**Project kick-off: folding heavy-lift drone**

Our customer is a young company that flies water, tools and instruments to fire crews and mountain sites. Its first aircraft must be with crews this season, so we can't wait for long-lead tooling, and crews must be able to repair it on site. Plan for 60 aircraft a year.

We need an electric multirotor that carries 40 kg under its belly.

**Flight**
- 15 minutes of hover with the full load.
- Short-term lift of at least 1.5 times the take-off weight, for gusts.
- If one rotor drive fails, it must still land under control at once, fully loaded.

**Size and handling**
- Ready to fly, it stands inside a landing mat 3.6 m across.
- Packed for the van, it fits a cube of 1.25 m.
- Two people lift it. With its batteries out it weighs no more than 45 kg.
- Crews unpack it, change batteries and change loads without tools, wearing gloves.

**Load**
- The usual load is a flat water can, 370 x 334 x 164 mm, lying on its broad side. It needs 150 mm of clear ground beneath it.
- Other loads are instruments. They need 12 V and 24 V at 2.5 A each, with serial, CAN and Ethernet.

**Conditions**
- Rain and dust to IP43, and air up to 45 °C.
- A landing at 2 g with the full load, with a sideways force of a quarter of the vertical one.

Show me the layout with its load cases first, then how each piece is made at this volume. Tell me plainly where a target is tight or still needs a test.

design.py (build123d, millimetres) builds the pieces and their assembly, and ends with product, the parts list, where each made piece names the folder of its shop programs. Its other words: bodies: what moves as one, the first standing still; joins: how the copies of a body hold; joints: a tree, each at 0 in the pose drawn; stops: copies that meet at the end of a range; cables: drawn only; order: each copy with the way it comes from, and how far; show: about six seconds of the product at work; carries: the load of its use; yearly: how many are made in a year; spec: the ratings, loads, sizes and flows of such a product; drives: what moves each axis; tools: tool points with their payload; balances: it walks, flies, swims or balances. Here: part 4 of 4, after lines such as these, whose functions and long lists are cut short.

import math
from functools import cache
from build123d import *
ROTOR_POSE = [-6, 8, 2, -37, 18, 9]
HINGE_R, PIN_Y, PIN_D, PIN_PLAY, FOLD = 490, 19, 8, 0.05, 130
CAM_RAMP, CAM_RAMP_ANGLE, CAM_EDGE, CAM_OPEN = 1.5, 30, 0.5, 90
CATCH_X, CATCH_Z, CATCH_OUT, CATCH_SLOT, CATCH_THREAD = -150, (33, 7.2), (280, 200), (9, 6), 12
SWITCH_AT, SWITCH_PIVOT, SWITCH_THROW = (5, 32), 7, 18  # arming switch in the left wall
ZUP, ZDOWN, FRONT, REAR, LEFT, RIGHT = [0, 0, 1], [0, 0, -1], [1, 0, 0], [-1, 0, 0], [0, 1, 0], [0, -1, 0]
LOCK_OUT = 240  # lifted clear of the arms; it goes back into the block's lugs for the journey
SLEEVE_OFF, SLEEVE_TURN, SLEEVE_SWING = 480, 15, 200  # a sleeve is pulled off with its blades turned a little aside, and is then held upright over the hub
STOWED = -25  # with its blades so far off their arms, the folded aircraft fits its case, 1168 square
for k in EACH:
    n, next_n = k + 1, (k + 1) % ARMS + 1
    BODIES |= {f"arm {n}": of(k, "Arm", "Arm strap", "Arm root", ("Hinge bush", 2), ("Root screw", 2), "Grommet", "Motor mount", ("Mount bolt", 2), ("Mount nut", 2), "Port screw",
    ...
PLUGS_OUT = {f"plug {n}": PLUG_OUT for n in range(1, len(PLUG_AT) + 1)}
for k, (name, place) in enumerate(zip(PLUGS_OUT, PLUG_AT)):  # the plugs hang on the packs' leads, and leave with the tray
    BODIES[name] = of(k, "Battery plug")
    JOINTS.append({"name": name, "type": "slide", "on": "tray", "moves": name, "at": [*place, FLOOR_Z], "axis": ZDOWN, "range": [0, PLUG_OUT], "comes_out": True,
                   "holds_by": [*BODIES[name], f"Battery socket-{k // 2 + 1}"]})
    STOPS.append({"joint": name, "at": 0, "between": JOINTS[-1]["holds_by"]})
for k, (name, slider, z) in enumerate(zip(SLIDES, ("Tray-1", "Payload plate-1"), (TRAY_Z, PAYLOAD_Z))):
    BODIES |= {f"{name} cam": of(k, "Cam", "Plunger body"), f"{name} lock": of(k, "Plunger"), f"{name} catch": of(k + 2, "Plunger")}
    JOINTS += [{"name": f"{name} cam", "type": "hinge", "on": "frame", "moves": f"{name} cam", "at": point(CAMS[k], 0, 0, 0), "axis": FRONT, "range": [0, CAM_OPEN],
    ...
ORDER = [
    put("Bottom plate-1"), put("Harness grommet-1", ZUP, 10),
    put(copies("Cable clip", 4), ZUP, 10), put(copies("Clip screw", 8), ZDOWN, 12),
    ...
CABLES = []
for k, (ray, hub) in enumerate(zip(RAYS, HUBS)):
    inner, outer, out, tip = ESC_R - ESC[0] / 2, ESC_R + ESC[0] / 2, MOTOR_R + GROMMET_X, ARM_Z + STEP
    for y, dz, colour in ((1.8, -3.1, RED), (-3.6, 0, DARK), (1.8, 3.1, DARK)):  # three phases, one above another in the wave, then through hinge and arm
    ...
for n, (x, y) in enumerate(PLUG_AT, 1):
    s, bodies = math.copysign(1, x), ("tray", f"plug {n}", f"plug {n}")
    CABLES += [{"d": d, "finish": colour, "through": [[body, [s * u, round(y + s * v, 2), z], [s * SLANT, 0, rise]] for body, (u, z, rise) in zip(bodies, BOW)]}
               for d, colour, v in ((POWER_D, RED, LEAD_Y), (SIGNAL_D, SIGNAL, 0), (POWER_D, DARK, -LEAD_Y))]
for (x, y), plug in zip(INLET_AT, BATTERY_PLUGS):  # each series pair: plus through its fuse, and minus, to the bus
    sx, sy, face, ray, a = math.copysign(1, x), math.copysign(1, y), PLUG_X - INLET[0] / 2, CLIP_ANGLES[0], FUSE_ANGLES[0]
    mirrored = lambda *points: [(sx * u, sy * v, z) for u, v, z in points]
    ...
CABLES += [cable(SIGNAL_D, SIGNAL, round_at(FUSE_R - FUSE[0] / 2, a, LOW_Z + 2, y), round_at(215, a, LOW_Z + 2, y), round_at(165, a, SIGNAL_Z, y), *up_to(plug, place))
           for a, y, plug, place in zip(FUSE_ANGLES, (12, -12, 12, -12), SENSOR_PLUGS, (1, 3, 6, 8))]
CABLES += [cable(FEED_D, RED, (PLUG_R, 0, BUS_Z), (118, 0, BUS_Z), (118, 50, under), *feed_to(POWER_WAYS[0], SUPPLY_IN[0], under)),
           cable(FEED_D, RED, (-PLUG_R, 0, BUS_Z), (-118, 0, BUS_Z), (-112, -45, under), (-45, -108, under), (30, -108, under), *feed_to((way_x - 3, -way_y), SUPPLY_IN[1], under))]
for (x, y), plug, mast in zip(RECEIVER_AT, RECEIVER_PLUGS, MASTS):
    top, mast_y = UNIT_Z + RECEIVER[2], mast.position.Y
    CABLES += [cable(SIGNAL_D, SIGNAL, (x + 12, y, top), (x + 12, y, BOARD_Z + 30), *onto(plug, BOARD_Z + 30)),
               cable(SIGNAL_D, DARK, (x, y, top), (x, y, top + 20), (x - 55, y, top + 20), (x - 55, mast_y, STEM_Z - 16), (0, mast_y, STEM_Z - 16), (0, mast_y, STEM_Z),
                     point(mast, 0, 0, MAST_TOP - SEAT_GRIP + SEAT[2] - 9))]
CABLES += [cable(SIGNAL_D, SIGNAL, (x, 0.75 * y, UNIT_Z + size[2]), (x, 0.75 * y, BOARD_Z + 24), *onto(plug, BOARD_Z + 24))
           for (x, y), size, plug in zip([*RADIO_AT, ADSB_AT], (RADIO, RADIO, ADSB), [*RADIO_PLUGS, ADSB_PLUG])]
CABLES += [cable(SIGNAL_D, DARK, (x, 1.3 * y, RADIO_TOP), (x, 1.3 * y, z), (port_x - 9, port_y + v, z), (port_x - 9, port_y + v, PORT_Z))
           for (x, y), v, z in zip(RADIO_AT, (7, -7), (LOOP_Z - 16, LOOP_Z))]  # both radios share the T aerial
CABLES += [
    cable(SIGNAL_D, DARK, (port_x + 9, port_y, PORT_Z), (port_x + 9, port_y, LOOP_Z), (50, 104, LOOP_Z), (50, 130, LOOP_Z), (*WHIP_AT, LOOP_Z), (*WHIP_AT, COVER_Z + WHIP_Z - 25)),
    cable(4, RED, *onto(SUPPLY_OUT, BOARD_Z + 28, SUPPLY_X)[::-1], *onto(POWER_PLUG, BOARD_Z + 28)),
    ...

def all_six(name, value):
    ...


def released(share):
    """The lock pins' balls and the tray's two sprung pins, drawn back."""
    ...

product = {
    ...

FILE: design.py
    # Bus, 44.4 V (50.4 full), 350 A in loaded hover: four series pairs of packs, each by two plugs, a socket and a 150 A fuse to the two rings in their
    #   housing. Plugs, leads and fuses bear full thrust, 780 A, for 10 s; after that the flight controller holds the bus to 600 A by the fuses' sensors.
    #   Each pack balances its own cells, and reports them and its temperature by CAN to the carrier board.
    #   Each motor: its own 180 A controller, on a keyed plug of the bus; three 8 AWG phase leads, with bullet plugs at the controller and inside the arm's
    #   grommet; no brake or encoder.
    #   Each fan: 12 V 0.1 A from its own controller's keyed socket, by two leads. It runs while the bus is live; the controller reports its temperature.
    # Supply board: two inlets, each from a bus plug with a 10 A fuse. A feeds one 5.3 V converter alone; B feeds the second one, and the payload's rails.
    # 5.3 V, twice 3.5 A, never switched off for a low battery: carrier board, flight controller, both receivers, both radios, ADS-B and the four current
    #   sensors, each on its own plug of the carrier board. Throttle and telemetry: one lead from the carrier board to each controller.
    # 12 V 3.5 A: camera and payload socket. 24 V 3.5 A, 5.3 V and the bus (48 V): payload socket, each behind a fuse; its data lead goes to the carrier board.
    # Video: camera and payload by Ethernet to the 2.4 GHz radio. Both radios reach the T aerial through the diplexer.
    # Arming: the switch enables the throttle buffer, and from take-off to landing the flight controller holds it enabled, whatever the switch does.
    # Stop: the button on the pilot's station, by the 900 MHz radio's own output, disables the buffer, and all six controllers stop.
    #   Pulling one plug of each pair isolates the aircraft.
    "cables": CABLES,
    "order": ORDER,
    "show": [
        {"move": all_six("rotor {}", lambda k: SLEEVE_TURN - ROTOR_POSE[k]) | PLUGS_OUT | released(1), "seconds": 0.3},
        {"move": all_six("sleeve {}.slide", SLEEVE_OFF) | {"tray cam": CAM_OPEN}, "seconds": 0.5},
        {"move": all_six("sleeve {}.turn", 90), "seconds": 0.3},
        {"move": all_six("lock {}", LOCK_OUT), "seconds": 0.2},
        {"move": all_six("fold {}", FOLD) | all_six("rotor {}", lambda k: STOWED - ROTOR_POSE[k]) | {"tray": CATCH_OUT[0]}, "seconds": 1.1},
        {"move": all_six("fold {}", 0) | all_six("rotor {}", 0) | {"tray": 0}, "seconds": 1.1},
        {"move": all_six("lock {}", 0) | all_six("blade {}a", 90) | all_six("blade {}b", 90) | dict.fromkeys(PLUGS_OUT, 0) | {"tray cam": 0}, "seconds": 0.7},
        {"move": released(0) | {"arming": SWITCH_THROW}, "seconds": 0.2},
        {"move": all_six("rotor {}", lambda k: -1800 if k % 2 else 1800) | all_six("fan {}", 1800), "seconds": 2.2, "steady": True},
    ],
    # 55 kg with batteries, and 2 kg for the empty can, its straps and the sleeves
    # IP43: the boards lie under the sealed cover, whose grommets are filled with silicone and whose breathers are under 1 mm and face down;
    #   the bus is housed, the controllers are potted, their fans sealed, and the windings varnished
    "spec": {"grams": 57000, "volts": 44.4, "watts": 15500, "ip": 43, "run_hours": 0.25,
             "loads": [*[{"on": f"Motor mount-{n}", "newtons": 285, "way": ZUP} for n in (1, 2)],  # full thrust, on an arm with a leg and on one without
                       {"on": "Foot-1", "newtons": 500, "way": [0, 0.25, 0.97]}]},  # a loaded landing at 2 g, with drift
}
